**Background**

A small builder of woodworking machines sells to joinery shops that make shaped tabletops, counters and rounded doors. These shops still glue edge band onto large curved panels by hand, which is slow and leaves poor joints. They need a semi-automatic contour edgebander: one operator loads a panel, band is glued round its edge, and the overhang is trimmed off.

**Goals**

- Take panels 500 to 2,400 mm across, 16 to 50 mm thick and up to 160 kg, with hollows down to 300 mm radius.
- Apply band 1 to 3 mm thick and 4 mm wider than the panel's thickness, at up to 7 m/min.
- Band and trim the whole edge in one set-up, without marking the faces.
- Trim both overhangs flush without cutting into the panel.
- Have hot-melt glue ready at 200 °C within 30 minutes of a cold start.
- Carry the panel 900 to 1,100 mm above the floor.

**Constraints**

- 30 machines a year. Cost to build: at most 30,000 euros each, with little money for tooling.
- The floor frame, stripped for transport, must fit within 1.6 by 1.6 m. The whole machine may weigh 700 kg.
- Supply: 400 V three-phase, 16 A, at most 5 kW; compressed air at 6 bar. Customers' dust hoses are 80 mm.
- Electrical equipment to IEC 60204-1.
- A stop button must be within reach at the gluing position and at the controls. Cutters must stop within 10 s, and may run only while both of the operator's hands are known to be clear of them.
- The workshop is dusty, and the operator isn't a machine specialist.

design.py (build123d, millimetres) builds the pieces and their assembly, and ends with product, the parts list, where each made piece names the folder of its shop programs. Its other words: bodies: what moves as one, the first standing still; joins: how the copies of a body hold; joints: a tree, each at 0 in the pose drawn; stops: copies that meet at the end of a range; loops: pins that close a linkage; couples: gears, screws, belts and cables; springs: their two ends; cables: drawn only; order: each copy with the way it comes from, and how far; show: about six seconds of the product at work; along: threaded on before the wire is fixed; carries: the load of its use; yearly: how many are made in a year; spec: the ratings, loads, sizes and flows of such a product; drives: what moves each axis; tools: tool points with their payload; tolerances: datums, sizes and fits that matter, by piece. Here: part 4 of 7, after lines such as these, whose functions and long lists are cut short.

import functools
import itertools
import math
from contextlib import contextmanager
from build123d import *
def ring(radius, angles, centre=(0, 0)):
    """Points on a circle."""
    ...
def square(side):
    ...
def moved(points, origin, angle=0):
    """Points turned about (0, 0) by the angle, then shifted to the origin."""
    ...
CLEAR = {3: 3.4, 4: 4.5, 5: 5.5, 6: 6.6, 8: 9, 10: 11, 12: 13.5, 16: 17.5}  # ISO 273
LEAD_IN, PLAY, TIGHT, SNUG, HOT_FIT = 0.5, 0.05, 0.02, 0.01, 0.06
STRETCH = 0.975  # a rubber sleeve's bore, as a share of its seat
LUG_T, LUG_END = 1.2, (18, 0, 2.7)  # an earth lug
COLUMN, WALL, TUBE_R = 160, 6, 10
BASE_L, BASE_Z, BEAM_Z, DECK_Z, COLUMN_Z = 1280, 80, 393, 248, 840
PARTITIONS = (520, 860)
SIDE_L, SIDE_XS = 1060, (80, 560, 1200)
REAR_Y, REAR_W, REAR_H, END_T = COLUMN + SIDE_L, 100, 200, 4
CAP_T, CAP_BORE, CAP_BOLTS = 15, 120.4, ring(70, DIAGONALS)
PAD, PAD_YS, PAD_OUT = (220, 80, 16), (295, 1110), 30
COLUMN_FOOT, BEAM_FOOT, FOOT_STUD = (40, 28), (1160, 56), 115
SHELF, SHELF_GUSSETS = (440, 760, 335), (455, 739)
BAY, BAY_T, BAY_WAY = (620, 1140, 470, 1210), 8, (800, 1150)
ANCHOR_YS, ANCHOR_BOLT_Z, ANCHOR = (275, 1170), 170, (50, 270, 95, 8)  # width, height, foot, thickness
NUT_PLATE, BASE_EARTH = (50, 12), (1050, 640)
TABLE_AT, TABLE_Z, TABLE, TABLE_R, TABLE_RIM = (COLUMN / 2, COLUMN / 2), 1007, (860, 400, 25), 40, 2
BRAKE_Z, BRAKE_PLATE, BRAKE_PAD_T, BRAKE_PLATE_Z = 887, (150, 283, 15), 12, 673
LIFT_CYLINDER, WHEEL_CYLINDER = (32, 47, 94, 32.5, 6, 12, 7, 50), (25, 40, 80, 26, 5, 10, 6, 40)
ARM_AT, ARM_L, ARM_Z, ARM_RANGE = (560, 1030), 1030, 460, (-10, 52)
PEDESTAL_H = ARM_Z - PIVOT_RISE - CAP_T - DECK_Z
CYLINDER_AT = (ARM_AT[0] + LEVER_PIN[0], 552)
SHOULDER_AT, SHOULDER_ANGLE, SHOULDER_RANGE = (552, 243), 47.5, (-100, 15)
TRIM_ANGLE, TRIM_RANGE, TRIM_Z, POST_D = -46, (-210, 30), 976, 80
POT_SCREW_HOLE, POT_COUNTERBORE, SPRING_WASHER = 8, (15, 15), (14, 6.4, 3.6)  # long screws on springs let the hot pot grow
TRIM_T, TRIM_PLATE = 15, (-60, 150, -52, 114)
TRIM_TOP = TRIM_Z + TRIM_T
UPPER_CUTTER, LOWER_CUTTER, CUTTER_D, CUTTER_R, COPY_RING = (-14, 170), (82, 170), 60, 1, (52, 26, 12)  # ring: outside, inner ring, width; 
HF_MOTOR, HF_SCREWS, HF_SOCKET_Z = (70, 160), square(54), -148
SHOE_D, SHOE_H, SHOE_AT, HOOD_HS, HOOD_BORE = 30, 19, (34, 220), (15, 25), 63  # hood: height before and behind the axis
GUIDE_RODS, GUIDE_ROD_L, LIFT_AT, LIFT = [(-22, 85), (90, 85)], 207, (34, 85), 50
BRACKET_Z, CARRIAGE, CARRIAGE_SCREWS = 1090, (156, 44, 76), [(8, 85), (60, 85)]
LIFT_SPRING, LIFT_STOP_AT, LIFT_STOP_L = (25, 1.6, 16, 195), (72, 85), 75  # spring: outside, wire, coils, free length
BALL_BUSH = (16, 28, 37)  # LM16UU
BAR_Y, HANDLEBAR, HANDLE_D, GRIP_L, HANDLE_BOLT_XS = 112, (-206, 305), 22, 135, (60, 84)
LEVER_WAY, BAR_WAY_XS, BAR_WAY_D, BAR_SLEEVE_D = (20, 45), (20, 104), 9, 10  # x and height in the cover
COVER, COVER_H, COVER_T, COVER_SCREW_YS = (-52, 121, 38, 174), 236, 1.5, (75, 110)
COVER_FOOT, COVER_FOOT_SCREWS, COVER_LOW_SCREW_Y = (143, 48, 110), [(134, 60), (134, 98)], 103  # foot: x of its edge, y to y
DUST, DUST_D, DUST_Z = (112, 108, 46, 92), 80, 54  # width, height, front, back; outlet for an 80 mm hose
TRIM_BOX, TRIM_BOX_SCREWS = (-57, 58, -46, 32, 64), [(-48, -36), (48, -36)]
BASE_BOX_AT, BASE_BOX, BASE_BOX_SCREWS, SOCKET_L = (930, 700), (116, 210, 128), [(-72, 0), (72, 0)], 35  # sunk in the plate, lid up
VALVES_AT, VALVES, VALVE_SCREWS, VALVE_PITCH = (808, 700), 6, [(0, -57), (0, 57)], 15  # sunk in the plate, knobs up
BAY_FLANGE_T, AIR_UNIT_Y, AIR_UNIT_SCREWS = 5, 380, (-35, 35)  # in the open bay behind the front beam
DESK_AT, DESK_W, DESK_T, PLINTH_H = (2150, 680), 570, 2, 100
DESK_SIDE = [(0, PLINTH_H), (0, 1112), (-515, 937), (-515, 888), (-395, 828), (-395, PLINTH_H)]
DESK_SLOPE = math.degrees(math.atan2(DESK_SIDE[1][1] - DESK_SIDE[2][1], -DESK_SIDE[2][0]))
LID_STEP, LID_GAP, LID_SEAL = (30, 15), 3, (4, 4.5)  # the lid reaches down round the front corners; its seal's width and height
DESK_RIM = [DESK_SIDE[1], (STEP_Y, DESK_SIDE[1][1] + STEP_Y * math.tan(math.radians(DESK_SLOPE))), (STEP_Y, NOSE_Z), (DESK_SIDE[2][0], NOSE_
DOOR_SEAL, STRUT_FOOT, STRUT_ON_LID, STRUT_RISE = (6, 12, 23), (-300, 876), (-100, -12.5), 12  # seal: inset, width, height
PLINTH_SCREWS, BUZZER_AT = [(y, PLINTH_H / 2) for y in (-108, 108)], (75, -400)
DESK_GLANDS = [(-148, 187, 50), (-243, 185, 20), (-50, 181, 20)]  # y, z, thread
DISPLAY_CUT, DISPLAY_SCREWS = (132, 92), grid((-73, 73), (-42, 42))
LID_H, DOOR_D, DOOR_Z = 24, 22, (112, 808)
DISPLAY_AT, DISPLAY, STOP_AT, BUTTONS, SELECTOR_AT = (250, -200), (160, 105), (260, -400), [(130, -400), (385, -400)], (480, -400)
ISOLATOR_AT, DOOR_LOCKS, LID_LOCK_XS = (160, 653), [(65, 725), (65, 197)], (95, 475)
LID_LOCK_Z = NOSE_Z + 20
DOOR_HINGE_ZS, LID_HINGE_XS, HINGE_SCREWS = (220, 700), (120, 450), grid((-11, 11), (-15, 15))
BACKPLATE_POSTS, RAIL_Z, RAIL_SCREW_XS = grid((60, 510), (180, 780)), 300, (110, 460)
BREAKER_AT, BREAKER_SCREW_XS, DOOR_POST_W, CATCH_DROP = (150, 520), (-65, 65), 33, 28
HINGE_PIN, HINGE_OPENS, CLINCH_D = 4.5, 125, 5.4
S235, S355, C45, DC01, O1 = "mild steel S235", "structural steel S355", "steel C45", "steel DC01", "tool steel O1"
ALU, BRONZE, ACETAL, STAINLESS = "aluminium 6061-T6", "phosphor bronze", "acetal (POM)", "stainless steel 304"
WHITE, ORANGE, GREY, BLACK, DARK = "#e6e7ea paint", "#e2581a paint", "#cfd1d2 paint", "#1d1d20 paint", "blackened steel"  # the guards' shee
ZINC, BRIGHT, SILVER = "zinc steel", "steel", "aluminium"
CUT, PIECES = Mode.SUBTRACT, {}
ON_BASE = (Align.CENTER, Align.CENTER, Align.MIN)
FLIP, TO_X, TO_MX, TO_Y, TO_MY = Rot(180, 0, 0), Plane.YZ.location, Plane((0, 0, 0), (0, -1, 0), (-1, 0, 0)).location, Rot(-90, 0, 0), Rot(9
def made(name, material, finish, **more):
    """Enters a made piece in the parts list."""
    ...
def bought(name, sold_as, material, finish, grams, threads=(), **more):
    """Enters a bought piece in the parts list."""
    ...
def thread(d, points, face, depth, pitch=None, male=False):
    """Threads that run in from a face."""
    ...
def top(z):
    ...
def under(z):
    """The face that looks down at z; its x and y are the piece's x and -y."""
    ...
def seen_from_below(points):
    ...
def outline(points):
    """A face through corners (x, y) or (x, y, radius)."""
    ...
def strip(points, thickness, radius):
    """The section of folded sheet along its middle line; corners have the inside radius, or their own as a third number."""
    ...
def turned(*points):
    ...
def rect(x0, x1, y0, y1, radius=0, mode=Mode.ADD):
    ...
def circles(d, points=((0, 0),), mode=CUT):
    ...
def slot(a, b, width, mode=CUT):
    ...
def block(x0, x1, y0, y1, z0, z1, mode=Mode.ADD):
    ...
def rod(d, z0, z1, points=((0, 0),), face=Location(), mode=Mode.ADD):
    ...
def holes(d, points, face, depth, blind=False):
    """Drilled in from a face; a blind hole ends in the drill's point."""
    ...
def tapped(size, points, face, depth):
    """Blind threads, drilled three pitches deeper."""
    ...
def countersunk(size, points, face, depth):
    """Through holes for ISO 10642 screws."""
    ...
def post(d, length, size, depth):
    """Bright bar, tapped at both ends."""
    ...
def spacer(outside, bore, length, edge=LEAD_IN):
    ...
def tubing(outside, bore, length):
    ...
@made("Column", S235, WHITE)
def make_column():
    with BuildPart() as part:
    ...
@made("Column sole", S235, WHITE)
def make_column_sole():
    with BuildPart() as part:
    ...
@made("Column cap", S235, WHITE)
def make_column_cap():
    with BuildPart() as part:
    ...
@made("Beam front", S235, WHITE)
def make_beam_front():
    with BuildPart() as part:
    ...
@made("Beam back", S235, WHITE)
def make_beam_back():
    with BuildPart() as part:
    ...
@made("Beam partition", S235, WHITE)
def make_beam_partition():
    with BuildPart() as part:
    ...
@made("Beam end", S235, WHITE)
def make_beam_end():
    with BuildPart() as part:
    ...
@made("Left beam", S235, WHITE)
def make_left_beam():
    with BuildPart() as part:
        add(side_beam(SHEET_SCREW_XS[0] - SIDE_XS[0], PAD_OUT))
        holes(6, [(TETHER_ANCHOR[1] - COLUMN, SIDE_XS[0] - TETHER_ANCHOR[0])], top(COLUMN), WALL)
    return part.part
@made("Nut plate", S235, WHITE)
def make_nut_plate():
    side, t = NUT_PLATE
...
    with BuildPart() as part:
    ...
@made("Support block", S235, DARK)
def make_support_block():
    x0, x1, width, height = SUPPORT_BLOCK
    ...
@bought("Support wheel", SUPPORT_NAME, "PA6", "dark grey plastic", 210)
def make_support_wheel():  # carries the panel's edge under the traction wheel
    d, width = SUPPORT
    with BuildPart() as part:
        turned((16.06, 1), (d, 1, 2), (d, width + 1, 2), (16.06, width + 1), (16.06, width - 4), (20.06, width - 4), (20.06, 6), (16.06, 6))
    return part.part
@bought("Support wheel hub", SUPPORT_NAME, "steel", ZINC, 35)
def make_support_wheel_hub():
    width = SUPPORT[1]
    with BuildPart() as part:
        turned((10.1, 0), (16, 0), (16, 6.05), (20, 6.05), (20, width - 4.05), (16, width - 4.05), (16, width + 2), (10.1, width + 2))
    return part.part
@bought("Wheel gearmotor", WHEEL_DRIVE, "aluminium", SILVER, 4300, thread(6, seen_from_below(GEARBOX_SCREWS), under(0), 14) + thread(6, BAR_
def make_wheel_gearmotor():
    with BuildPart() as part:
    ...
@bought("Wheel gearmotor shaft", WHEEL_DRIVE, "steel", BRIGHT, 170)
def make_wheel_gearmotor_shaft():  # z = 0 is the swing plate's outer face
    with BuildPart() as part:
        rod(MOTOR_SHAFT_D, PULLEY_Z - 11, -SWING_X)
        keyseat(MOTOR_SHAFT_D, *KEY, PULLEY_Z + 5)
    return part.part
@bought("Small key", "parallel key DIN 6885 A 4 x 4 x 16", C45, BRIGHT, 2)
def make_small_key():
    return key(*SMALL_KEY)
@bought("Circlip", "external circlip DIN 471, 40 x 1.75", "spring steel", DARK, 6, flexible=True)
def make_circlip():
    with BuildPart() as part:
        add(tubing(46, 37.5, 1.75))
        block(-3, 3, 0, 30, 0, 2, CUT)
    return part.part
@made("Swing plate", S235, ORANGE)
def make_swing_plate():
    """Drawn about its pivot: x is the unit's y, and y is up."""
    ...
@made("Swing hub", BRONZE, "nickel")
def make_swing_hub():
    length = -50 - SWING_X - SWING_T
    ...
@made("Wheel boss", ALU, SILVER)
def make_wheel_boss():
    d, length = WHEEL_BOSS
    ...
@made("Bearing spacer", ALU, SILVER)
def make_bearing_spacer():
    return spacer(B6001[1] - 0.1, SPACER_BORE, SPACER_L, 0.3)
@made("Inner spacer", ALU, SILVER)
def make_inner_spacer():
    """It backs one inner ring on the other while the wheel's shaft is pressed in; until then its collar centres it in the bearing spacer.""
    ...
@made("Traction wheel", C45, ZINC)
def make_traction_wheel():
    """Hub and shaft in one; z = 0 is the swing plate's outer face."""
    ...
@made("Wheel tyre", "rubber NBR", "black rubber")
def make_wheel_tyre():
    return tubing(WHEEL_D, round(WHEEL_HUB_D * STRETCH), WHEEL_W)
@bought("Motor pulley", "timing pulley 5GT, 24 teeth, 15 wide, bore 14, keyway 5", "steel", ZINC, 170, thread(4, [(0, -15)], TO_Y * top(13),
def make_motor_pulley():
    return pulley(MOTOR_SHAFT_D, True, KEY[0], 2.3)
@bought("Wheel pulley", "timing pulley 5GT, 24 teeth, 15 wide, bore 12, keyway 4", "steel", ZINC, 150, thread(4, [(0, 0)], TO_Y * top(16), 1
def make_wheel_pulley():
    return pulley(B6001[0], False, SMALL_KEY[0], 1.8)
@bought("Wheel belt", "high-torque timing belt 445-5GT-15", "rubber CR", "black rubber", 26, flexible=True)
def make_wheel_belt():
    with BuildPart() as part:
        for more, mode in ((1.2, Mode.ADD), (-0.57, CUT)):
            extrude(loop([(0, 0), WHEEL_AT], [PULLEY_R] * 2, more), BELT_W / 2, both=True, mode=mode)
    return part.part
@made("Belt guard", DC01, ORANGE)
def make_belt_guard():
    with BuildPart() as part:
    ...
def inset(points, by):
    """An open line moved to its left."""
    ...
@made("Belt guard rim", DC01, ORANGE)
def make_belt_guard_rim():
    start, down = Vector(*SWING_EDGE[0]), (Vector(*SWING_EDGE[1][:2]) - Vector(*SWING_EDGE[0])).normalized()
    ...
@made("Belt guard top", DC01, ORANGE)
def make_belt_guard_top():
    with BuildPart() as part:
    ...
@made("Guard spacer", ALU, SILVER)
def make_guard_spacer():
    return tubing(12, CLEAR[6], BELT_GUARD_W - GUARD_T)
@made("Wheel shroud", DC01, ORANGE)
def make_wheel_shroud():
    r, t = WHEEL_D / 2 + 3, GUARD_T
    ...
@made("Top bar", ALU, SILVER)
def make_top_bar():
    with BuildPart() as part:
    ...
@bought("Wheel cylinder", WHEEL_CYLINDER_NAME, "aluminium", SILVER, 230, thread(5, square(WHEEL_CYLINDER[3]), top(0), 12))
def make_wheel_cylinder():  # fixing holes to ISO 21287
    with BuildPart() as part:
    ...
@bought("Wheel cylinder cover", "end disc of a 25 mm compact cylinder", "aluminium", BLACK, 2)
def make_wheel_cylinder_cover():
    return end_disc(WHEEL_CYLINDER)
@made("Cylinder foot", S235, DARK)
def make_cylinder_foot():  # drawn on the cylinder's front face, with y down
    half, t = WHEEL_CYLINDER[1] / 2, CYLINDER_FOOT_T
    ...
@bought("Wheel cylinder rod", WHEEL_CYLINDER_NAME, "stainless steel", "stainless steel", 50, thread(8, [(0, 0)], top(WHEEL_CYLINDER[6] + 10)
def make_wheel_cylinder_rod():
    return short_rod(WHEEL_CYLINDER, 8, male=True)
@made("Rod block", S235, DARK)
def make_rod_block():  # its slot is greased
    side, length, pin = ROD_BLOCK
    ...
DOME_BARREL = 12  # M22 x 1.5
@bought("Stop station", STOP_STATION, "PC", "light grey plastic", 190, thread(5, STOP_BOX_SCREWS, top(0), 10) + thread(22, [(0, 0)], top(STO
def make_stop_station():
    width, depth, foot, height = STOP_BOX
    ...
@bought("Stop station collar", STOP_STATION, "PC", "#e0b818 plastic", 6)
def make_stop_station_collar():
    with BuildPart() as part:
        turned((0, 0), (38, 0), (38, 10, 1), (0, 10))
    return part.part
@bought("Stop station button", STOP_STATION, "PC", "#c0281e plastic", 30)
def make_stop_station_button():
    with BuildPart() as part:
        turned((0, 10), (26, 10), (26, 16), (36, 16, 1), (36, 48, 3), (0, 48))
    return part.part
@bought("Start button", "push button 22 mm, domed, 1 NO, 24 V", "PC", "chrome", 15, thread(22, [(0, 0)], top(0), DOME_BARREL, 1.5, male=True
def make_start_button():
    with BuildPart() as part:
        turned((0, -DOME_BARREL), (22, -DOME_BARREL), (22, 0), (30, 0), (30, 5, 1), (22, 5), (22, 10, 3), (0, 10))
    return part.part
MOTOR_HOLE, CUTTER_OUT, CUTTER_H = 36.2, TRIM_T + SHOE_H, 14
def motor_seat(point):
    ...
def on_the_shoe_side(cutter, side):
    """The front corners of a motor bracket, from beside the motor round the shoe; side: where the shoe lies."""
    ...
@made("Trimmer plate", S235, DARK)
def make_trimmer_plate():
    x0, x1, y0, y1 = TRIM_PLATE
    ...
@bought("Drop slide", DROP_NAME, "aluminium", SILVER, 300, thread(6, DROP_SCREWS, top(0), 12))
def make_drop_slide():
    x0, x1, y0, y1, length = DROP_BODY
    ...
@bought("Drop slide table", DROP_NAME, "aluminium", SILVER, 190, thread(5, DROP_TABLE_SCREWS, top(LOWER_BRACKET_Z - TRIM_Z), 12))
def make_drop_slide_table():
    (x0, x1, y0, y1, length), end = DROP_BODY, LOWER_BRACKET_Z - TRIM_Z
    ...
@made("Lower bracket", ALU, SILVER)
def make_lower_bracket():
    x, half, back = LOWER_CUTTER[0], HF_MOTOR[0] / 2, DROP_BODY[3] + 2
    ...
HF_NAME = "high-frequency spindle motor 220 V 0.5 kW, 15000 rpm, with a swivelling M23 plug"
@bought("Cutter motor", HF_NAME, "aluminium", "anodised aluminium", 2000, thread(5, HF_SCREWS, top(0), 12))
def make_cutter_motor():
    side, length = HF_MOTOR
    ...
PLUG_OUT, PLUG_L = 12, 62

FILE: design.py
@bought("Cutter motor plug", HF_NAME, "zinc", "nickel", 90)
def make_cutter_motor_plug():
    with BuildPart() as part:
        rod(23, 0, 2 * PLUG_OUT)
        rod(19, 0, 22, [(0, -PLUG_OUT)], TO_Y)
        rod(22, 22, PLUG_L, [(0, -PLUG_OUT)], TO_Y)
    return part.part


RING_Z = CUTTER_OUT + CUTTER_R
SHAFT_STEP, SHAFT_END = RING_Z + COPY_RING[2], RING_Z + COPY_RING[2] + 19


@bought("Cutter motor shaft", HF_NAME, "steel", BRIGHT, 290, thread(12, [(0, 0)], top(SHAFT_END), 18, male=True))
def make_cutter_motor_shaft():
    with BuildPart() as part:
        turned((0, -60), (22, -60), (22, CUTTER_OUT - CUTTER_H), (16, CUTTER_OUT - CUTTER_H), (16, SHAFT_STEP), (12, SHAFT_STEP), (12, SHAFT_END, 1), (0, SHAFT_END))
    return part.part


@bought("Cutter", "edge trimming cutter 60 x 15 x 16, six brazed carbide teeth, R1", "steel", BRIGHT, 180)
def make_cutter():  # it turns so that its nut tightens
    r, nose, end = CUTTER_D / 2, COPY_RING[0] / 2, CUTTER_H + CUTTER_R
    with BuildPart() as part:
        with BuildSketch():
            add(outline([p for a in range(0, 360, 60) for p in ring(r - 4, [a - 30]) + ring(r, [a]) + ring(r - 8, [a - 3])]))
            circles(16.02)
        extrude(amount=end)
        revolve(Plane.XZ * outline([(nose, end + 1), (nose, CUTTER_H, CUTTER_R), (r + 1, CUTTER_H), (r + 1, end + 1)]), Axis.Z, mode=CUT)  # the radius that it leaves on the band
    return part.part


RING_NAME = "ball-bearing copy ring 16 x 52 x 12 for edge cutters, sealed, 18000 rpm"


@bought("Copy ring", RING_NAME, "bearing steel 100Cr6", "ground steel", 110)
def make_copy_ring():
    outside, inner, width = COPY_RING
    with BuildPart() as part:
        turned((inner + 0.08, 0.5), (outside, 0.5, 1), (outside, width + 0.5, 1), (inner + 0.08, width + 0.5), (inner + 0.08, width - 3), (inner + 4.08, width - 3), (inner + 4.08, 4), (inner + 0.08, 4))
    return part.part


@bought("Copy ring hub", RING_NAME, "bearing steel 100Cr6", "ground steel", 40)
def make_copy_ring_hub():
    outside, inner, width = COPY_RING
    with BuildPart() as part:
        turned((16.02, 0, 0.3), (inner, 0), (inner, 4.05), (inner + 4, 4.05), (inner + 4, width - 3.05), (inner, width - 3.05), (inner, width + 1), (16.02, width + 1, 0.3))
    return part.part


HOOD_FRONT, HOOD_BACK = ([(x, y) for x, y in HF_SCREWS if side * y > 0] for side in (1, -1))


@made("Cutter hood", ALU, SILVER)
def make_cutter_hood():  # it leaves bare only the 4 mm of the teeth that meet the band
    (low, high), side = HOOD_HS, HF_MOTOR[0]
    with BuildPart() as part:
        Box(side, side, high, align=ON_BASE)
        rod(HOOD_BORE, 0, high, mode=CUT)
        block(-side, side, 0, side, low, high, CUT)
        countersunk(5, HOOD_FRONT, top(low), low)
        countersunk(5, HOOD_BACK, top(high), high)
        holes(10, [(x, high / 2) for x in (-13, 0, 13)], TO_MY * top(side / 2), 12)  # for the chips
    return part.part


@made("Copy shoe", C45, "chrome")
def make_copy_shoe():
    with BuildPart() as part:
        turned((0, 0), (SHOE_D, 0, LEAD_IN), (SHOE_D, SHOE_H, 3), (0, SHOE_H))
        tapped(6, [(0, 0)], under(0), 12)
    return part.part


@made("Lift spring", "spring steel", BRIGHT)
def make_lift_spring():  # without air, two of them lift the carriage's 48 N with 62 N
    outside, wire = LIFT_SPRING[:2]
    return tubing(outside, outside - 2 * wire, BRACKET_Z - TRIM_TOP)

PIECES["Lift stop"] = {"bought": f"ROD M6x{LIFT_STOP_L}", "finish": DARK}


@functools.cache
def make_lift_stop():
    with BuildPart() as part:
        rod(6, -LIFT_STOP_L, 0)
    return part.part


@made("Guide rod", "hardened shaft steel", "ground steel")
def make_guide_rod():  # from ground h6 shaft
    return post(BALL_BUSH[0], GUIDE_ROD_L, 8, 18)


@bought("Ball bush", "linear ball bush LM16UU, 16 x 28 x 37", "bearing steel 100Cr6", BRIGHT, 70)
def make_ball_bush():
    return spacer(BALL_BUSH[1] + SNUG, BALL_BUSH[0] + 0.02, BALL_BUSH[2], 0.3)


@made("Carriage", ALU, SILVER)
def make_carriage():
    (length, width, height), (x, y) = CARRIAGE, LIFT_AT
    with BuildPart() as part:
        block(x - length / 2, x + length / 2, y - width / 2, y + width / 2, 0, height)
        holes(BALL_BUSH[1], GUIDE_RODS, top(height), height)
        holes(16, [LIFT_AT], top(height), height)
        tapped(8, seen_from_below(CARRIAGE_SCREWS), under(0), 18)
    return part.part


@made("Motor bracket", ALU, SILVER)
def make_motor_bracket():
    (length, width, height), (x, y), half = CARRIAGE, LIFT_AT, HF_MOTOR[0] / 2
    with BuildPart() as part:
        with BuildSketch():
            add(outline([(x - length / 2, y - width / 2, 3), (x + length / 2, y - width / 2, 3), (x + length / 2, y + width / 2, 3), (UPPER_CUTTER[0] + half, y + width / 2 + 15),
                         *on_the_shoe_side(UPPER_CUTTER, 1)[::-1], (UPPER_CUTTER[0] - half, y + width / 2)]))
            motor_seat(UPPER_CUTTER)
            circles(BALL_BUSH[0] + 1, GUIDE_RODS)
            circles(CLEAR[8], CARRIAGE_SCREWS + [LIFT_AT])
            circles(CLEAR[6], [SHOE_AT])
        extrude(amount=TRIM_T)
    return part.part


LIFT_NAME = "compact air cylinder 32 x 50, inside thread M8, 483 N at 6 bar"
LIFT_TIP = TRIM_Z + LIFT_CYLINDER[6] + LIFT


@bought("Lift cylinder", LIFT_NAME, "aluminium", SILVER, 349, thread(6, square(LIFT_CYLINDER[3]), top(0), 12))
def make_lift_cylinder():
    with BuildPart() as part:
        add(short_cylinder(LIFT_CYLINDER))
        holes(6, square(LIFT_CYLINDER[3]), top(0), 12)
    return part.part


@bought("Lift cylinder rod", LIFT_NAME, "stainless steel", "stainless steel", 74, thread(8, [(0, 0)], top(LIFT_CYLINDER[6]), 20))
def make_lift_cylinder_rod():
    return short_rod(LIFT_CYLINDER, 8, depth=20)


@made("Lift spacer", ALU, SILVER)
def make_lift_spacer():
    return tubing(14, CLEAR[8], BRACKET_Z - LIFT_TIP)


@made("Trimmer bridge", ALU, SILVER)
def make_trimmer_bridge():
    x0, x1 = COVER[0] + COVER_T, COVER[1] - COVER_T
    with BuildPart() as part:
        with BuildSketch():
            rect(x0, x1, 60, 128, 3)
            circles(6, [(x, BAR_Y) for x in HANDLE_BOLT_XS] + [LIFT_STOP_AT])
        extrude(amount=TRIM_T)
        countersunk(8, GUIDE_RODS, top(TRIM_T), TRIM_T)
        tapped(5, [(-y, TRIM_T / 2) for y in COVER_SCREW_YS], TO_MX * top(-x0), 11)
        tapped(5, [(y, TRIM_T / 2) for y in COVER_SCREW_YS], TO_X * top(x1), 11)
    return part.part


@made("Handlebar", S235, DARK)
def make_handlebar():
    with BuildPart() as part:
        rod(HANDLE_D, *HANDLEBAR, face=TO_X)
        rod(HANDLE_D - 6, *HANDLEBAR, face=TO_X, mode=CUT)
        holes(BAR_SLEEVE_D + 0.2, [(x, 0) for x in HANDLE_BOLT_XS], top(HANDLE_D / 2), HANDLE_D)
        holes(BAR_WAY_D, [(x, 0) for x in BAR_WAY_XS], TO_MY * top(HANDLE_D / 2), HANDLE_D / 2)  # for the levers' leads
    return part.part


@made("Handlebar sleeve", S235, DARK)
def make_handlebar_sleeve():
    return tubing(BAR_SLEEVE_D, CLEAR[6], HANDLE_D)


@bought("Grip", "rubber handle grip 22 x 135", "rubber NBR", "black rubber", 60)
def make_grip():
    with BuildPart() as part:
        turned((HANDLE_D * STRETCH, 0), (42, 0, 1), (42, 8, 1), (32, 10), (39, 0.4 * GRIP_L), (39, 0.7 * GRIP_L), (33, GRIP_L, 1), (HANDLE_D * STRETCH, GRIP_L))
    return part.part


@bought("Hand lever", "bar-end hold-to-run lever switch 24 V for a 22 mm bar", "aluminium", SILVER, 110, thread(5, [(0, 4)], TO_MY * top(18), 7))
def make_hand_lever():  # the arm is free and the cutters run only while both are held
    with BuildPart() as part:
        rod(36, -4, 18)
        with BuildSketch(Plane.XZ):
            add(strip([(14, 8), (55, 2), (98, -30), (104, -55)], 7, 20))
        extrude(amount=6, both=True)
        rod(HANDLE_D, -4, 12, mode=CUT)
        holes(5, [(0, 4)], TO_MY * top(18), 10)
    return part.part


@made("Trimmer cover", DC01, ORANGE)
def make_trimmer_cover():
    (x0, x1, y0, y1), t = COVER, COVER_T
    high = TRIM_T + GUIDE_ROD_L + TRIM_T / 2
    with BuildPart() as part:
        with BuildSketch():
            add(strip([(x0 + t / 2, y1), (x0 + t / 2, y0 + t / 2), (x1 - t / 2, y0 + t / 2), (x1 - t / 2, y1)], t, 2))
        extrude(amount=TRIM_T + COVER_H)
        block(x0 + 10, x1, y0, y1, 0, TRIM_T + 0.5, CUT)
        block(x0, x0 + 10, y0, y0 + 10, 0, TRIM_T + 0.5, CUT)
        block(x1 - 10, x1, y0, y1, 0, TRIM_T + t + 2, CUT)
        with BuildSketch(Plane.XZ.offset(-COVER_FOOT[2])):  # this foot holds the right wall
            add(strip([(x1 - t / 2, TRIM_T + 20), (x1 - t / 2, TRIM_T + t / 2), (COVER_FOOT[0], TRIM_T + t / 2)], t, 2))
        extrude(amount=COVER_FOOT[2] - COVER_FOOT[1])
        holes(CLEAR[5], COVER_FOOT_SCREWS, top(TRIM_T + t), t)
        block(x0, x0 + t, UPPER_CUTTER[1] - 15, y1, BRACKET_Z + TRIM_T - HF_SOCKET_Z - LIFT - 15 - TRIM_Z, high + 50, CUT)  # for the motor's plug
        holes(CLEAR[5], [(y, high) for y in COVER_SCREW_YS], TO_X * top(x1), x1 - x0)
        holes(CLEAR[5], [(-COVER_LOW_SCREW_Y, TRIM_T / 2)], TO_MX * top(-x0), t)
        holes(12, [LEVER_WAY], TO_MY * top(-y0), t)  # for the levers' leads
        with BuildSketch(Plane.YZ.offset(x0)):
            rect(BAR_Y - 13, BAR_Y + 13, high + TRIM_T / 2 - 1, high + 50, 3)
        extrude(amount=x1 - x0, mode=CUT)
        with BuildSketch(Plane.YZ.offset(x0)):  # chips leave through this window
            rect(DUST[2] + 5, DUST[3] - 8, TRIM_T + 5, DUST[1] - 10, 6)
        extrude(amount=t, mode=CUT)
    return part.part


@made("Dust hood", DC01, ORANGE)
def make_dust_hood():
    (width, height, y0, y1), t, x = DUST, COVER_T, COVER[0]
    with BuildPart() as part:
        with BuildSketch(Plane.YZ.offset(x - width)):
            add(strip([(y1, t / 2), (y0 + t / 2, t / 2), (y0 + t / 2, height - t / 2), (y1, height - t / 2)], t, 2))
        extrude(amount=width)
        holes(DUST_D - 4, [(x - width / 2, DUST_Z)], TO_MY * top(-y0), t)
    return part.part


@made("Dust hood back", DC01, ORANGE)
def make_dust_hood_back():
    (width, height, y0, y1), t, x = DUST, COVER_T, COVER[0]
    with BuildPart() as part:
        with BuildSketch(Plane.XY.offset(t)):
            add(strip([(x - width + t / 2, y0 + t + 2), (x - width + t / 2, y1 - t / 2), (x, y1 - t / 2)], t, 2))
        extrude(amount=height - 2 * t)
    return part.part


@made("Dust outlet", S235, ORANGE)
def make_dust_outlet():
    return tubing(DUST_D, DUST_D - 4, 35)


TRIM_BUTTON_AT = (0, sum(TRIM_BOX[2:4]) / 2)  # this button closes the cutters on the panel


@bought("Trimmer terminal box", "terminal box IP65 with 12 terminals and earth bar", "PC V0", "light grey plastic", 240, thread(22, [TRIM_BUTTON_AT], top(TRIM_BOX[4]), DOME_BARREL + 2, 1.5))
def make_trimmer_terminal_box():
    with BuildPart() as part:
        add(junction_box(TRIM_BOX, TRIM_BOX_SCREWS, CLEAR[5]))
        holes(22, [TRIM_BUTTON_AT], top(TRIM_BOX[4]), DOME_BARREL + 2)
    return part.part


# ======== Desk
DESK_TOP, DESK_FRONT = DESK_SIDE[1][1], DESK_SIDE[4][0]
RAIL_SCREWS, BREAKER_SCREWS = [(x, RAIL_Z) for x in RAIL_SCREW_XS], moved([(x, 0) for x in BREAKER_SCREW_XS], BREAKER_AT)
PLINTH_X, CORNER_GAP = DESK_W / 2 - 10, 0.2
LID_FACE = Pos(0, 0, DESK_TOP) * Rot(DESK_SLOPE, 0, 0) * top(LID_H)
STRUT_TOP = tuple((LID_FACE * Pos(0, *STRUT_ON_LID)).position)[1:]
STRUT_L = math.dist(STRUT_FOOT, STRUT_TOP)


def desk_side(left):
    """Its x is the desk's y, and its y is up."""
    with BuildPart() as part:
        with BuildSketch():
            add(outline([DESK_SIDE[0], *DESK_RIM, *DESK_SIDE[3:]]))
            if left:
                for y, z, size in DESK_GLANDS:
                    circles(size + 0.4, [(y, z)])
            else:
                circles(CLINCH_D, [(DESK_FRONT + x, z + y) for z in DOOR_HINGE_ZS for x, y in HINGE_SCREWS if x > 0])
                circles(CLEAR[6], [STRUT_FOOT])
        extrude(amount=DESK_T)
    return part.part


@made("Desk left side", DC01, GREY)
def make_desk_left_side():
    return desk_side(True)


@made("Desk right side", DC01, GREY)
def make_desk_right_side():
    return desk_side(False)


@made("Desk back", DC01, GREY)
def make_desk_back():
    t = DESK_T
    with BuildPart() as part:
        with BuildSketch(Plane.YZ.offset(t)):
            add(strip([(-t / 2, DESK_TOP - 1), (-t / 2, PLINTH_H + t / 2), (DESK_FRONT + t / 2, PLINTH_H + t / 2), (DESK_FRONT + t / 2, PLINTH_H + 30)], t, 2))
        extrude(amount=DESK_W - 2 * t)
        holes(CLEAR[6], [(x, -z) for x, z in BACKPLATE_POSTS], TO_Y, t)
        holes(CLINCH_D, [(x + s, -DESK_TOP - z) for x in LID_HINGE_XS for z, s in HINGE_SCREWS if z < 0], TO_Y, t)
    return part.part


@made("Desk nose", DC01, GREY)
def make_desk_nose():
    with BuildPart() as part:
        with BuildSketch(Plane.YZ.offset(DESK_T)):
            add(strip(inset([DESK_RIM[-1], *DESK_SIDE[3:5], (DESK_FRONT, DOOR_Z[1] - 20)], DESK_T / 2), DESK_T, 2))
        extrude(amount=DESK_W - 2 * DESK_T)
    return part.part


@made("Plinth", DC01, BLACK)
def make_plinth():
    """Two of these make the plinth."""
    x, y = PLINTH_X, -DESK_FRONT / 2 - 15
    with BuildPart() as part:
        with BuildSketch():
            add(strip([(x - DESK_T, -y + DESK_T / 2), (-x + DESK_T / 2, -y + DESK_T / 2), (-x + DESK_T / 2, y - DESK_T)], DESK_T, 2))
        extrude(amount=PLINTH_H)
        holes(CLEAR[6], PLINTH_SCREWS, TO_MX * top(x), DESK_T)
    return part.part


def side_flanges(width, length, depth, face):
    """The two long flanges of a folded panel, which hang from a face."""
    t = DESK_T
    section = strip([(t / 2, -depth), (t / 2, -t / 2), (width - t / 2, -t / 2), (width - t / 2, -depth)], t, 2)
    add(face * Solid.extrude(Pos(0, length[0]) * (Plane.XZ * section), (0, length[1] - length[0], 0)))


def along_rim(gap):
    """A line so far over the desk's rim, from its back to its front."""
    (_, z), *middle, (y, low) = inset(DESK_RIM, -gap)
    return [(0, DESK_TOP + gap / math.cos(math.radians(DESK_SLOPE))), *middle, (y, low)]


@made("Desk lid", DC01, GREY)
def make_desk_lid():  # its corners are welded shut and ground
    t, edge, (nose, _) = DESK_T, along_rim(LID_GAP), DESK_RIM[-1]
    rise = lambda y, below: DESK_TOP + (LID_H - below) / math.cos(math.radians(DESK_SLOPE)) + y * math.tan(math.radians(DESK_SLOPE))
    rear, front, length = -t / 2, nose + t / 2, math.dist(*DESK_SIDE[1:3])
    with BuildPart() as part:
        with BuildSketch(Plane.YZ.offset(2 * t)):
            add(strip([(rear, edge[0][1]), (rear, rise(rear, t / 2)), (front, rise(front, t / 2)), (front, edge[-1][1])], t, 2))
        extrude(amount=DESK_W - 4 * t)
        side_flanges(DESK_W, (12 - length, 2), 3 * t, LID_FACE)
        for x in (0, DESK_W - t):
            with BuildSketch(Plane.YZ.offset(x)):
                add(outline([*edge, (nose, rise(nose, 2 * t)), (0, rise(0, 2 * t))]))
            extrude(amount=t)
        for y, z, below in ((rear, edge[0][1], 3 * t), (front, edge[-1][1], 2 * t)):  # these reach to the side flanges
            block(t + CORNER_GAP, DESK_W - t - CORNER_GAP, y - t / 2, y + t / 2, z, rise(y, below))
        holes(CLEAR[6], [STRUT_TOP], TO_X * top(DESK_W), t)
        with BuildSketch(Plane(LID_FACE)):
            with Locations(DISPLAY_AT):
                RectangleRounded(*DISPLAY_CUT, 2)
            circles(CLEAR[4], moved(DISPLAY_SCREWS, DISPLAY_AT), Mode.ADD)
            circles(22.3, [STOP_AT, SELECTOR_AT, BUZZER_AT] + BUTTONS, Mode.ADD)  # IEC 60947-5-1
        extrude(amount=-t, mode=CUT)
        holes(CLINCH_D, [(x + s, -DESK_TOP - z) for x in LID_HINGE_XS for z, s in HINGE_SCREWS if z > 0], TO_Y, t)
        holes(10.3, [(x, LID_LOCK_Z) for x in LID_LOCK_XS], TO_MY * top(-DESK_SIDE[2][0]), t)
    return part.part


@bought("Lid seal", "self-adhesive EPDM foam edge seal 4 x 8.5, bonded to a frame", "foam", "black rubber", 25)
def make_lid_seal():  # as it sits: the lid's edge presses it down by a third
    (width, height), t, nose = LID_SEAL, DESK_T, DESK_RIM[-1][0]
    band = lambda low, high: Plane.YZ * outline(along_rim(low) + along_rim(high)[::-1])
    with BuildPart() as part:
        extrude(band(-width, height), DESK_W, dir=(1, 0, 0))
        block(t, DESK_W - t, nose + t, -t, 0, 2 * DESK_TOP, Mode.INTERSECT)
        extrude(band(0, LID_GAP), DESK_W, dir=(1, 0, 0))
        block(width, DESK_W - width, nose + width, -width, 0, 2 * DESK_TOP, CUT)
    return part.part


STRUT_NAME = "gas strut 8/18, 485 long, stroke 200, 150 N, with ball studs M6"


def ball_socket(z):
    rod(14, -7, 4, [(0, z)], TO_X)
    with Locations((0, 0, z)):
        Sphere(5.05, mode=CUT)


@bought("Strut rod", STRUT_NAME, "steel", DARK, 100)
def make_strut_rod():
    with BuildPart() as part:
        turned((0, 5.5), (8, 5.5), (8, 232), (13, 232), (13, 242), (0, 242))
        ball_socket(0)
    return part.part


@bought("Strut tube", STRUT_NAME, "steel", BLACK, 140)
def make_strut_tube():
    with BuildPart() as part:
        turned((8.1, -260), (18, -260, 1), (18, -20, 1), (8, -20), (8, -5.5), (0, -5.5), (0, -43), (13.1, -43), (13.1, -253), (8.1, -253))
        ball_socket(0)
    return part.part


@bought("Strut ball", STRUT_NAME, "steel", ZINC, 10, thread(6, [(0, 0)], top(STRUT_RISE + 10), 10, male=True))
def make_strut_ball():
    with BuildPart() as part:
        Sphere(5)
        turned((0, 0), (5, 0), (5, 8), (11, 8), (11, STRUT_RISE), (6, STRUT_RISE), (6, STRUT_RISE + 10, LEAD_IN), (0, STRUT_RISE + 10))
    return part.part


DOOR_FACE = TO_MY * top(DOOR_D - DESK_FRONT)


@made("Desk door", DC01, GREY)
def make_desk_door():  # its corners are welded shut and ground
    t, (z0, z1), y = DESK_T, DOOR_Z, DESK_FRONT - DOOR_D
    with BuildPart() as part:
        with BuildSketch(Plane.YZ.offset(2 * t)):
            add(strip([(DESK_FRONT, z0 + t / 2), (y + t / 2, z0 + t / 2), (y + t / 2, z1 - t / 2), (DESK_FRONT, z1 - t / 2)], t, 2))
        extrude(amount=DESK_W - 4 * t)
        side_flanges(DESK_W, (z0 + 2 * t, z1 - 2 * t), DOOR_D, DOOR_FACE)
        for x, z in ((0, z0), (DESK_W - t, z1 - t)):  # the flanges reach to each other
            block(x, x + t, y + 2 * t, DESK_FRONT, z0, z1)
            block(t + CORNER_GAP, DESK_W - t - CORNER_GAP, y + 2 * t, DESK_FRONT, z, z + t)
        holes(22.3, [ISOLATOR_AT] + DOOR_LOCKS, DOOR_FACE, t)
        holes(CLINCH_D, [(DESK_FRONT + x, z + s) for z in DOOR_HINGE_ZS for x, s in HINGE_SCREWS if x < 0], TO_X * top(DESK_W), t)
    return part.part


@bought("Door seal", "self-adhesive EPDM bulb seal 12 x 23, bonded to a frame", "rubber EPDM", "black rubber", 190)
def make_door_seal():
    (edge, width, height), (z0, z1) = DOOR_SEAL, DOOR_Z
    with BuildPart() as part:
        with BuildSketch():
            for by, radius, mode in ((edge, 16, Mode.ADD), (edge + width, 4, CUT)):
                rect(by, DESK_W - by, z0 + by, z1 - by, radius, mode)
        extrude(amount=-height)
    return part.part


@made("Door post", DC01, GREY)
def make_door_post():  # the door's seal lies on both, and the locks' tongues close behind the left one
    with BuildPart() as part:
        with BuildSketch():
            rect(DESK_T, DESK_T + DOOR_POST_W, PLINTH_H + 30, DOOR_Z[1] - 20)
        extrude(amount=DESK_T)
    return part.part


HINGE = f"surface hinge 36 x 46, zinc die-cast, with a stop at {HINGE_OPENS} degrees"


def hinge_leaf(side):
    """The leaf on one side of the pin; the one on +x has the pin and the outer knuckles."""
    pin, knuckle = [(0, -HINGE_PIN)], 10 + 0.2 * side
    with BuildPart() as part:
        with BuildSketch():
            RectangleRounded(36, 46, 4)
            rect(*sorted((4.2 * side, -20 * side)), -25, 25, mode=CUT)
            circles(CLEAR[4], HINGE_SCREWS)
        extrude(amount=3)
        for y0, y1 in ((-23, -knuckle), (knuckle, 23)) if side > 0 else ((-knuckle, knuckle),):
            rod(8, y0, y1, pin, TO_Y)
            block(*sorted((0, 5 * side)), y0, y1, 0.6, 3)
        rod(4 - 0.05 * side, -23, 23, pin, TO_Y, Mode.ADD if side > 0 else CUT)
        if side > 0:  # the stop
            with BuildSketch(Plane.XZ):
                add(outline([(4.3, 3), (14, 3), *moved([(12, HINGE_PIN - 3), (4.5, HINGE_PIN - 3)], (0, HINGE_PIN), 180 - HINGE_OPENS), (4.3, HINGE_PIN + 2)]))
            extrude(amount=8, both=True)
    return part.part


@bought("Fixed leaf", HINGE, "zinc", BLACK, 23)
def make_fixed_leaf():
    return hinge_leaf(1)


@bought("Moving leaf", HINGE, "zinc", BLACK, 17)
def make_moving_leaf():
    return hinge_leaf(-1)


@made("Backplate", "galvanised steel DX51D", ZINC)
def make_backplate():  # carries the terminal rail and the main breaker
    with BuildPart() as part:
        with BuildSketch():
            rect(40, DESK_W - 40, 155, 805, 5)
            circles(CLEAR[6], BACKPLATE_POSTS)
            circles(CLEAR[4], RAIL_SCREWS + BREAKER_SCREWS)
        extrude(amount=DESK_T)
    return part.part


@made("Backplate post", S235, ZINC)
def make_backplate_post():
    with BuildPart() as part:
        rod(15, 0, 25)
        holes(6, [(0, 0)], top(25), 25)
    return part.part


@bought("Terminal rail", "35 mm rail EN 60715 with 60 double-deck terminals and earth bar", "PA6 V0", "grey plastic", 950)
def make_terminal_rail():
    x0, x1 = RAIL_SCREW_XS
    with BuildPart() as part:
        block(x0 - 12, x1 + 12, -17.5, 17.5, 0, 1)
        block(x0 + 15, x1 - 15, -26, 26, 1, 48)
        holes(CLEAR[4], [(x, 0) for x in RAIL_SCREW_XS], top(1), 1)
    return part.part


@bought("Main breaker", "four-pole circuit breaker 400 V C16 with type B residual current release, on a 35 mm rail", "PA6 V0", "light grey plastic", 600)
def make_main_breaker():
    x0, x1 = BREAKER_SCREW_XS
    with BuildPart() as part:
        block(x0 - 10, x1 + 10, -17.5, 17.5, 0, 1)
        block(x0 + 11, x1 - 11, -45, 45, 1, 50)
        block(x0 + 11, x1 - 11, -22.5, 22.5, 50, 75)
        holes(CLEAR[4], [(x, 0) for x in BREAKER_SCREW_XS], top(1), 1)
    return part.part


@bought("Cable clamp", "self-adhesive cable clamp, opening 25 x 12", "PA6", "white plastic", 5)
def make_cable_clamp():
    with BuildPart() as part:
        block(-16, 16, -10, 10, 0, 18)
        block(-12.5, 12.5, -10, 10, 3, 15, CUT)
    return part.part


@bought("Display", "touch panel 5.7 inch, 24 V 8 W", "PC", "#26262c plastic", 520, thread(4, DISPLAY_SCREWS, under(0), 7))
def make_display():
    with BuildPart() as part:
        with BuildSketch():
            RectangleRounded(*DISPLAY, 4)
        extrude(amount=8)
        with BuildSketch():
            RectangleRounded(DISPLAY_CUT[0] - 1, DISPLAY_CUT[1] - 1, 2)
        extrude(amount=-40)
        block(-58, 58, -40, 40, 7, 8, CUT)
        holes(4, DISPLAY_SCREWS, under(0), 7)
    return part.part


BARREL = thread(22, [(0, 0)], top(0), 14, 1.5, True)


@bought("Panel nut", "fixing ring M22 x 1.5", "PA6", "grey plastic", 2, thread(22, [(0, 0)], top(6), 6, 1.5))
def make_panel_nut():
    with BuildPart() as part:
        with BuildSketch():
            Circle(14.5)
            circles(3, ring(14.5, range(0, 360, 30)))
            circles(22)
        extrude(amount=6)
    return part.part


def bezel(d, height):
    """A unit for a 22 mm hole, with its contacts in the barrel."""
    with BuildPart() as part:
        turned((0, -45), (19, -45), (19, -14), (22, -14), (22, 0), (d, 0), (d, height, 0.4), (0, height))
    return part.part


DESK_STOP = "mushroom emergency stop for a 22 mm hole, yellow collar, two NC contacts 24 V"


@bought("Stop collar", DESK_STOP, "PC", "#e0b818 plastic", 45, BARREL)
def make_stop_collar():
    return bezel(80, 2)


@bought("Stop head", DESK_STOP, "PC", "#c0281e plastic", 25)
def make_stop_head():
    with BuildPart() as part:
        turned((0, 2), (28, 2), (28, 22), (40, 24), (40, 50, 4), (0, 50))
    return part.part


@bought("Push button", "push button 22 mm, flush, 1 NO, 24 V", "PC", "chrome", 40, BARREL)
def make_push_button():
    with BuildPart() as part:
        add(bezel(30, 10))
        holes(23, [(0, 0)], top(10), 1.5)
    return part.part


@bought("Buzzer", "panel buzzer 22 mm, 24 V 0.5 W", "PC", "black plastic", 20, BARREL)
def make_buzzer():
    return bezel(28, 4)


@bought("Selector", "selector switch 22 mm, 3 positions, 24 V", "PC", "black plastic", 45, BARREL)
def make_selector():
    with BuildPart() as part:
        add(bezel(30, 10))
        block(-4, 4, -15, 15, 10, 28)
    return part.part


ISOLATOR = "door-mounted isolator switch 400 V 25 A, three poles, lockable"


@bought("Isolator", ISOLATOR, "PC V0", "#e0a818 plastic", 170, BARREL)
def make_isolator():
    with BuildPart() as part:
        add(bezel(30, 2))
        with BuildSketch():
            RectangleRounded(68, 68, 5)
        extrude(amount=10)
    return part.part


@bought("Isolator handle", ISOLATOR, "PC V0", "#c0281e plastic", 25)
def make_isolator_handle():
    with BuildPart() as part:
        rod(46, 10, 20)
        block(-26, 26, -6, 6, 20, 38)
    return part.part


DOOR_LOCK, LID_LOCK = "quarter-turn cabinet lock 22 mm, double bit, with a detent", "miniature quarter-turn lock 10 mm with a hook cam and a detent"


@bought("Door lock", DOOR_LOCK, "zinc", BLACK, 40, BARREL)
def make_door_lock():
    with BuildPart() as part:
        rod(22, -14, 0)
        with BuildSketch():
            RectangleRounded(32, 32, 4)
        extrude(amount=5)
        holes(12, [(0, 0)], top(5), 19)
    return part.part


@bought("Door lock core", DOOR_LOCK, "zinc", "chrome", 20, thread(6, [(0, 0)], under(-DOOR_D - DESK_T), 10))
def make_door_lock_core():
    with BuildPart() as part:
        rod(11.9, -DOOR_D - DESK_T, 1)
        block(-4, 4, -1.5, 1.5, 1, 4.5)
        holes(6, [(0, 0)], under(-DOOR_D - DESK_T), 10)
    return part.part


@bought("Door tongue", "tongue 45 mm for a quarter-turn lock", "steel", ZINC, 25)
def make_door_tongue():  # its edges are bent back, and draw the door onto its seal
    with BuildPart() as part:
        with BuildSketch(Plane.YZ.offset(-14)):
            add(strip([(-10, -6), (-3, -1.5), (3, -1.5), (10, -6)], 3, 2))
        extrude(amount=-31)
        with BuildSketch():
            slot((0, 0), (-6, 0), 18, Mode.ADD)
            circles(CLEAR[6])
        extrude(amount=-3)
    return part.part


@bought("Lid lock", LID_LOCK, "zinc", BLACK, 14, thread(10, [(0, 0)], top(0), 11, male=True))
def make_lid_lock():
    with BuildPart() as part:
        rod(10, -11, 0)
        with BuildSketch():
            RectangleRounded(30, 30, 3)
        extrude(amount=5)
        holes(6, [(0, 0)], top(5), 16)
    return part.part


@bought("Lid lock core", LID_LOCK, "zinc", "chrome", 2, thread(4, [(0, 0)], under(-12), 9))
def make_lid_lock_core():
    with BuildPart() as part:
        rod(5.9, -12, 2)
        holes(4, [(0, 0)], under(-12), 9)
    return part.part


@bought("Lid hook", "hook cam 28 mm for a miniature lock", "steel", ZINC, 8)
def make_lid_hook():
    below = -CATCH_DROP - 3.2
    with BuildPart() as part:
        with BuildSketch():
            add(outline([(5, 6, 3), (-12, 6, 3), (-12, below - 6, 3), (4, below - 6, 2), (4, below), (-3.2, below), (-3.2, below + 8), (5, below + 12)]))
            circles(CLEAR[4])
        extrude(amount=-2)
    return part.part


@bought("Lid catch", "weld pin 6 x 16, ISO 13918 UT", "mild steel S235", ZINC, 4)
def make_lid_catch():
    with BuildPart() as part:
        turned((0, 0), (6, 0), (6, 16, LEAD_IN), (0, 16))
    return part.part


def gland(size, cable, length):
    """Its shoulder lies on z = 0."""
    with BuildPart() as part:
        with BuildSketch():
            RegularPolygon(size / 2 + 3, 6, major_radius=False)
        extrude(amount=6)
        turned((0, -10), (size, -10, 1), (size, 0), (size + 5, 0), (size + 5, length, 2), (0, length))
        rod(cable, -10, length, mode=CUT)
    return part.part


def gland_nut(size):
    with BuildPart() as part:
        with BuildSketch():
            RegularPolygon(size / 2 + 3.5, 6, major_radius=False)
            circles(size)
        extrude(amount=6)
    return part.part


@bought("Large gland", "fitting M50 x 1.5 for 44 mm conduit", "PA6", "black plastic", 55, thread(50, [(0, 0)], top(0), 10, 1.5, True))
def make_large_gland():
    return gland(50, 44.5, 32)


@bought("Small gland", "cable gland M20 x 1.5, cable 7 to 13 mm", "PA6", "black plastic", 10, thread(20, [(0, 0)], top(0), 10, 1.5, True))
def make_small_gland():
    return gland(20, 13, 22)


@bought("Large gland nut", "gland nut M50 x 1.5", "PA6", "black plastic", 8, thread(50, [(0, 0)], top(6), 6, 1.5))
def make_large_gland_nut():
    return gland_nut(50)


@bought("Small gland nut", "gland nut M20 x 1.5", "PA6", "black plastic", 2, thread(20, [(0, 0)], top(6), 6, 1.5))
def make_small_gland_nut():
    return gland_nut(20)


@bought("Mains plug", "industrial plug IEC 60309, 400 V 16 A, five poles", "PA6", "#b8281e plastic", 210)
def make_mains_plug():
    with BuildPart() as part:
        turned((0, 36), (50, 36), (50, 0), (56, 0), (56, 38), (66, 40), (66, 70, 2), (56, 72), (50, 115), (34, 125), (30, 150, 2), (0, 150))
        rod(5, 2, 36, ring(13, range(0, 360, 72)))
    return part.part


PEDAL = "hooded foot switch, momentary, 24 V 3 A"


@bought("Pedal", PEDAL, "aluminium", "#27418f paint", 650)
def make_pedal():
    with BuildPart() as part:
        with BuildSketch():
            rect(-48, 48, -95, 130, 8)
        extrude(amount=10)
        block(-42, 42, 25, 125, 10, 45)
        with BuildSketch(Plane.YZ):
            add(outline([(-88, 10), (25, 10), (25, 42), (-88, 24)]))
        extrude(amount=38, both=True)
        rod(24, 125, 148, [(0, -26)], TO_Y)
    return part.part


@bought("Pedal hood", PEDAL, "aluminium", "#e3b312 paint", 520)
def make_pedal_hood():
    with BuildPart() as part:
        for (half, y0, y1, z0, z1), wall in ((size, wall) for wall in (0, 3) for size in ((72, -110, 10, 0, 140), (52, -10, 110, 45, 118))):
            with BuildSketch(Plane.XZ.offset(-y1 + wall * (z0 > 0) + wall * (z0 == 0))):
                rect(wall - half, half - wall, z0 - 30 * bool(wall), z1 - wall, 22 - wall)
            extrude(amount=y1 - y0, mode=CUT if wall else Mode.ADD)
        block(-48, 48, -95, 130, 0, 45, CUT)
    return part.part


# ======== Screws, nuts, washers and dowels; every screw on an arm or a head goes in with threadlocker
HEADS = {  # diameter, height, socket
    "ISO4762": {4: (7, 4, 3), 5: (8.5, 5, 4), 6: (10, 6, 5), 8: (13, 8, 6), 10: (16, 10, 8), 16: (24, 16, 14)},
    "ISO7380": {4: (7.6, 2.2, 2.5), 5: (9.5, 2.75, 3), 6: (10.5, 3.3, 4), 8: (14, 4.4, 5), 10: (17.5, 5.5, 6)},
    "ISO10642": {4: (8.96, 2.48, 2.5), 5: (11.2, 3.1, 3), 6: (13.44, 3.72, 4), 8: (17.92, 4.96, 5), 10: (22.4, 6.2, 6)},
    "ISO4026": {4: (4, 0, 2), 5: (5, 0, 2.5), 6: (6, 0, 3)},
    "ISO4017": {12: (18, 7.5, 0)},
}
SCREW_NAMES = {"ISO4762": "Cap screw", "ISO7380": "Button screw", "ISO10642": "Countersunk screw", "ISO4026": "Set screw", "ISO4017": "Hexagon bolt"}
CAP, BUTTON, SUNK, SET, HEXAGON = SCREW_NAMES
NUTS = {4: (7, 3.2), 5: (8, 4.7), 6: (10, 5.2), 8: (13, 6.8), 10: (16, 8.4), 12: (18, 10.8), 16: (24, 14.8)}  # ISO 4032
WASHERS = {6: (6.4, 18, 1.6), 8: (8.4, 24, 2), 12: (13, 24, 2.5), 16: (17, 45, 6)}  # ISO 7093; M12 to ISO 7089, M16 to DIN 6340


def socket(across, z, depth):
    add(Solid.extrude(top(z) * outline(ring(across / math.sqrt(3), range(0, 360, 60))), (0, 0, -depth)), mode=CUT)


@functools.cache
def make_screw(standard, size, length):
    d, height, across = HEADS[standard][size]
    head = {CAP: [(size, 0), (d, 0), (d, height, size / 12), (0, height)], BUTTON: [(size, 0), (d, 0), (d, 0.15 * height), (0.85 * d, 0.55 * height), (0.5 * d, height), (0, height)],
            SUNK: [(size, -height), (d, 0), (0, 0)]}.get(standard, [(size, 0), (0, 0)])
    with BuildPart() as part:
        turned((0, -length), (size, -length, 0.1 * size), *head)
        if across:
            socket(across, height * (standard in (CAP, BUTTON)), 0.5 * (height or size))
        else:
            extrude(outline(ring(d / math.sqrt(3), range(0, 360, 60))), height, dir=(0, 0, 1))
    return part.part


@functools.cache
def make_nut(size):
    across, height = NUTS[size]
    with BuildPart() as part:
        with BuildSketch():
            RegularPolygon(across / 2, 6, major_radius=False)
            circles(size)
        extrude(amount=height)
    return part.part


PIECES["Clinch nut"] = {"bought": "CLINCH M4", "finish": ZINC}


@functools.cache
def make_clinch_nut():
    with BuildPart() as part:
        turned((4, -0.9), (CLINCH_D, -0.9), (CLINCH_D, 0), (7.9, 0), (7.9, 2), (4, 2))
    return part.part


PIECES["Lock nut"] = {"bought": "ISO7040 M12", "finish": ZINC}


@functools.cache
def make_lock_nut():
    with BuildPart() as part:
        add(make_nut(12))
        turned((12, NUTS[12][1]), (17, NUTS[12][1]), (17, 13), (14.4, 14.4), (12, 14.4))
    return part.part


@functools.cache
def make_washer(size):
    return tubing(WASHERS[size][1], WASHERS[size][0], WASHERS[size][2])


@functools.cache
def make_dowel(d, length):
    with BuildPart() as part:
        turned((0, 0), (d + SNUG, 0, LEAD_IN), (d + SNUG, length, LEAD_IN), (0, length))
    return part.part


PROP_L = 330
PIECES["Prop rod"] = {"bought": f"ROD M10x{PROP_L}"}


@functools.cache
def make_prop_rod():
    with BuildPart() as part:
        rod(10, -PROP_L, 0)
    return part.part


# ======== The build sheet: every copy with its place, its body and its step
PLACES, BODIES, JOINS, JOINTS, ORDER, LUGS = {}, {"frame": []}, [], [], [], {}
UP, DOWN = (0, 0, 1), (0, 0, -1)
benches, frames = [ORDER], [(Location(), "frame")]


def spot(frame, *point):
    return [round(v, 3) for v in (frame * Pos(*point)).position]


def heading(frame, way):
    return [round(v, 6) for v in ((frame * Pos(*way)).position - frame.position).normalized()]


@contextmanager
def within(frame, body=None):
    """What follows is placed in this frame, and belongs to this body."""
    frames.append((frames[-1][0] * frame, body or frames[-1][1]))
    yield
    frames.pop()


def step(names, way, travel):
    benches[-1].append({"put": names, "from": heading(frames[-1][0], way), "travel": travel})


@contextmanager
def bench(name, way=UP, travel=300, path=None):
    """What follows is built aside, and then comes in as one."""
    benches.append([])
    yield
    steps = benches.pop()
    benches[-1].append({"group": name, "steps": steps})
    along(["@" + name], *path) if path else step(["@" + name], way, travel)


def copy(piece, place=Location(), body=None, **joins):
    PLACES.setdefault(piece, []).append(frames[-1][0] * place)
    name = f"{piece}-{len(PLACES[piece])}"
    BODIES.setdefault(body or frames[-1][1], []).append(name)
    JOINS.extend([name, other, kind] for kind, others in joins.items() for other in ([others] if isinstance(others, str) else others))
    return name


def fit(piece, place=Location(), way=UP, travel=120, body=None, **joins):
    name = copy(piece, place, body, **joins)
    step([name], way, travel)
    return name


def along(names, *moves):
    """Pieces whose way out is several straight moves."""
    frame = frames[-1][0]
    benches[-1].append({"put": names, "path": [[round(v, 3) for v in (frame * Pos(*move)).position - frame.position] for move in moves]})
    return names


def unit(*parts, way=UP, travel=120):
    """The parts of one bought unit."""
    step(list(parts), way, travel)
    return parts


def standard(piece, code, places, travel, body=None):
    """Standard parts, which come in along their own axes."""
    PIECES[piece] = {"bought": code, "finish": ZINC}
    names = [copy(piece, place, body) for place in places]
    step(names, heading(places[0], UP), travel)
    return names


def screws(kind, size, length, points, face, body=None):
    return standard(f"{SCREW_NAMES[kind]} M{size}x{length}", f"{kind} M{size}x{length}", [face * Pos(*p) for p in points], length + 12, body)


def nuts(size, points, face, travel=30, body=None):
    return standard(f"Nut M{size}", f"ISO4032 M{size}", [face * Pos(*p) for p in points], travel, body)


def washer(size, face, body=None, travel=30):
    bore, outside, t = WASHERS[size]
    PIECES[f"Washer M{size}"] = {"bought": f"washer {bore} x {outside} x {t}", "material": "steel", "finish": ZINC}
    return fit(f"Washer M{size}", face, heading(face, UP), travel, body)


def bolt_and_washer(size, length, face, body=None, kind=CAP):
    washer(size, face, body)
    return screws(kind, size, length, [(0, 0)], face * top(WASHERS[size][2]), body)[0]


def sprung_screws(length, points, face):
    """M6 screws in hot aluminium."""
    step([copy("Spring washer", face * Pos(*p)) for p in points], heading(face, UP), 30)
    screws(CAP, 6, length, points, face * top(SPRING_WASHER[2]))


def dowel(d, length, place, into, body=None):
    PIECES[f"Dowel {d}x{length}"] = {"bought": f"hardened dowel pin {d} m6 x {length}, steel, ISO 8734", "material": "bearing steel 100Cr6", "finish": "ground steel"}
    return fit(f"Dowel {d}x{length}", place, heading(place, UP), length + 10, body, press=into)


def earth(name, place, sheet=None):
    """A lug for an earth wire: under a screw of its own, or on a stud that is welded to a sheet."""
    if sheet:
        fit("Earth stud", place, heading(place, UP), 20, weld=sheet)
        place *= top(1)
    fit("Earth lug", place, heading(place, UP), 20)
    nuts(5, [(0, 0)], place * top(LUG_T), 15) if sheet else screws(CAP, 5, 8, [(0, 0)], place * top(LUG_T))
    LUGS[name] = frames[-1][1], frames[-1][0] * place


def plug(piece, place, into):
    """A rubber piece that is pushed into a hole."""
    return fit(piece, place, heading(place, UP), 30, press=into)

def joint(name, kind, on, place, way=UP, **more):
    frame = frames[-1][0] * place
    JOINTS.append({"name": name, "type": kind, "on": on, "moves": name, "at": spot(frame, 0, 0, 0), "axis": heading(frame, way), **more})


def bearing(kind, place, housing, housing_body, shaft_body, travel=150):
    """Both rings of a bearing; the inner one is joined when its shaft is there."""
    outer, inner = (f"{kind} cup", f"{kind} cone") if isinstance(kind, str) else (f"Outer ring {kind}", f"Inner ring {kind}")
    return unit(copy(outer, place, housing_body, press=housing), copy(inner, place, shaft_body), way=heading(place, UP), travel=travel)[1]


def pressed(shaft, *rings):
    JOINS.extend([r, shaft, "press"] for r in rings)


def key_place(shaft_d, height, z):
    return TO_X * Pos(0, z, shaft_d / 2 - 0.6 * height)


# ---- Base: MIG welded, then powder coated
with bench("base"):
    column = fit("Column", Pos(*TABLE_AT, BASE_Z))
    fit("Column sole", Pos(*TABLE_AT, BASE_Z), DOWN, weld=column)
    fit("Column cap", Pos(*TABLE_AT, COLUMN_Z - CAP_T), weld=column)
    fit("Brake pad", Pos(TABLE_AT[0], 0, BRAKE_PLATE_Z) * TO_MY, (0, -1, 0), weld=column)
    back = fit("Beam back", Pos(COLUMN, 0, BASE_Z), (1, 0, 0), weld=column)
    fit("Foot pad", Pos(*BEAM_FOOT, BASE_Z + WALL), weld=back)
    for x in PARTITIONS:
        fit("Beam partition", Pos(x, 0, BASE_Z) * TO_X, weld=back)
    front = fit("Beam front", Pos(COLUMN, 0, BASE_Z), (0, -1, 1), weld=[column, back])
    fit("Beam end", Pos(BASE_L - WALL, 0, BASE_Z) * TO_X, (1, 0, 0), weld=[front, back])
    sides = [fit(name, Pos(x, COLUMN, DECK_Z - COLUMN) * Rot(0, 0, 90), (0, 1, 0), weld=to) for name, x, to in zip(("Left beam", "Middle beam"), SIDE_XS, (column, back))]
    with bench("right beam", (0, 1, 0), 120):
        sides.append(fit("Right beam", Pos(SIDE_XS[2], COLUMN, DECK_Z - COLUMN) * Rot(0, 0, 90), weld=back))
        for y, way in zip(ANCHOR_YS, (-1, 1)):
            fit("Nut plate", Pos(BASE_L - WALL, y, ANCHOR_BOLT_Z) * TO_MX, (0, way, 0), 160, weld=sides[2])
    rear = fit("Rear beam", Pos(0, REAR_Y + REAR_W / 2, DECK_Z - COLUMN), (0, 1, 0), weld=sides)
    for x, way in ((0, -1), (BASE_L - END_T, 1)):
        fit("Rear beam end", Pos(x, REAR_Y + REAR_W / 2, DECK_Z - COLUMN + REAR_H / 2) * TO_X, (way, 0, 0), weld=rear)
    PAD_XS, PAD_Z = (SIDE_XS[0] - PAD_OUT, SIDE_XS[2] + PAD_OUT), DECK_Z - COLUMN - PAD[2]
    for x, beam in zip(PAD_XS, sides[::2]):
        for y in PAD_YS:
            fit("Foot pad", Pos(x, y, PAD_Z) * Rot(0, 0, 90), DOWN, weld=beam)
    pedestal = fit("Pedestal", Pos(*ARM_AT, DECK_Z), weld=sides[1])
    fit("Column cap", Pos(*ARM_AT, DECK_Z + PEDESTAL_H), weld=pedestal)
    shelf = fit("Shelf", Pos(*SHOULDER_AT, BEAM_Z - CAP_T), weld=[front, back])
    for x in SHELF_GUSSETS:
        fit("Shelf gusset", Pos(x, COLUMN, BEAM_Z - CAP_T) * TO_X, (0, 1, 0), 200, weld=[shelf, back])
    bay = fit("Bay plate", top(DECK_Z), weld=sides[1:])
    fit("Cylinder post", Pos(*CYLINDER_AT, DECK_Z + BAY_T), weld=bay)
    for point, z in ((COLUMN_FOOT, BASE_Z), (BEAM_FOOT, BASE_Z), *(((x, PAD_YS[1]), PAD_Z) for x in PAD_XS)):
        with bench(f"foot at {point[0]}", DOWN, 100):
            unit(copy("Levelling foot", Pos(*point)), copy("Levelling foot base", Pos(*point)))
            nuts(16, [point], top(z - WASHERS[16][2] - NUTS[16][1]), 70)
            washer(16, Pos(*point, z - WASHERS[16][2]), travel=50)
    earth("base", Pos(*BASE_EARTH) * under(DECK_Z) * Rot(0, 0, 90))
for piece, at, points in (("Base terminal box", BASE_BOX_AT, BASE_BOX_SCREWS), ("Base valves", VALVES_AT, VALVE_SCREWS)):
    fit(piece, Pos(*at, DECK_Z + BAY_T), UP, 200)
    screws(CAP, 6, 12, points, Pos(*at, DECK_Z + BAY_T + BAY_FLANGE_T))
AIR_UNIT = Pos(SIDE_XS[2] - COLUMN / 2, AIR_UNIT_Y, DECK_Z - COLUMN / 2) * TO_MX
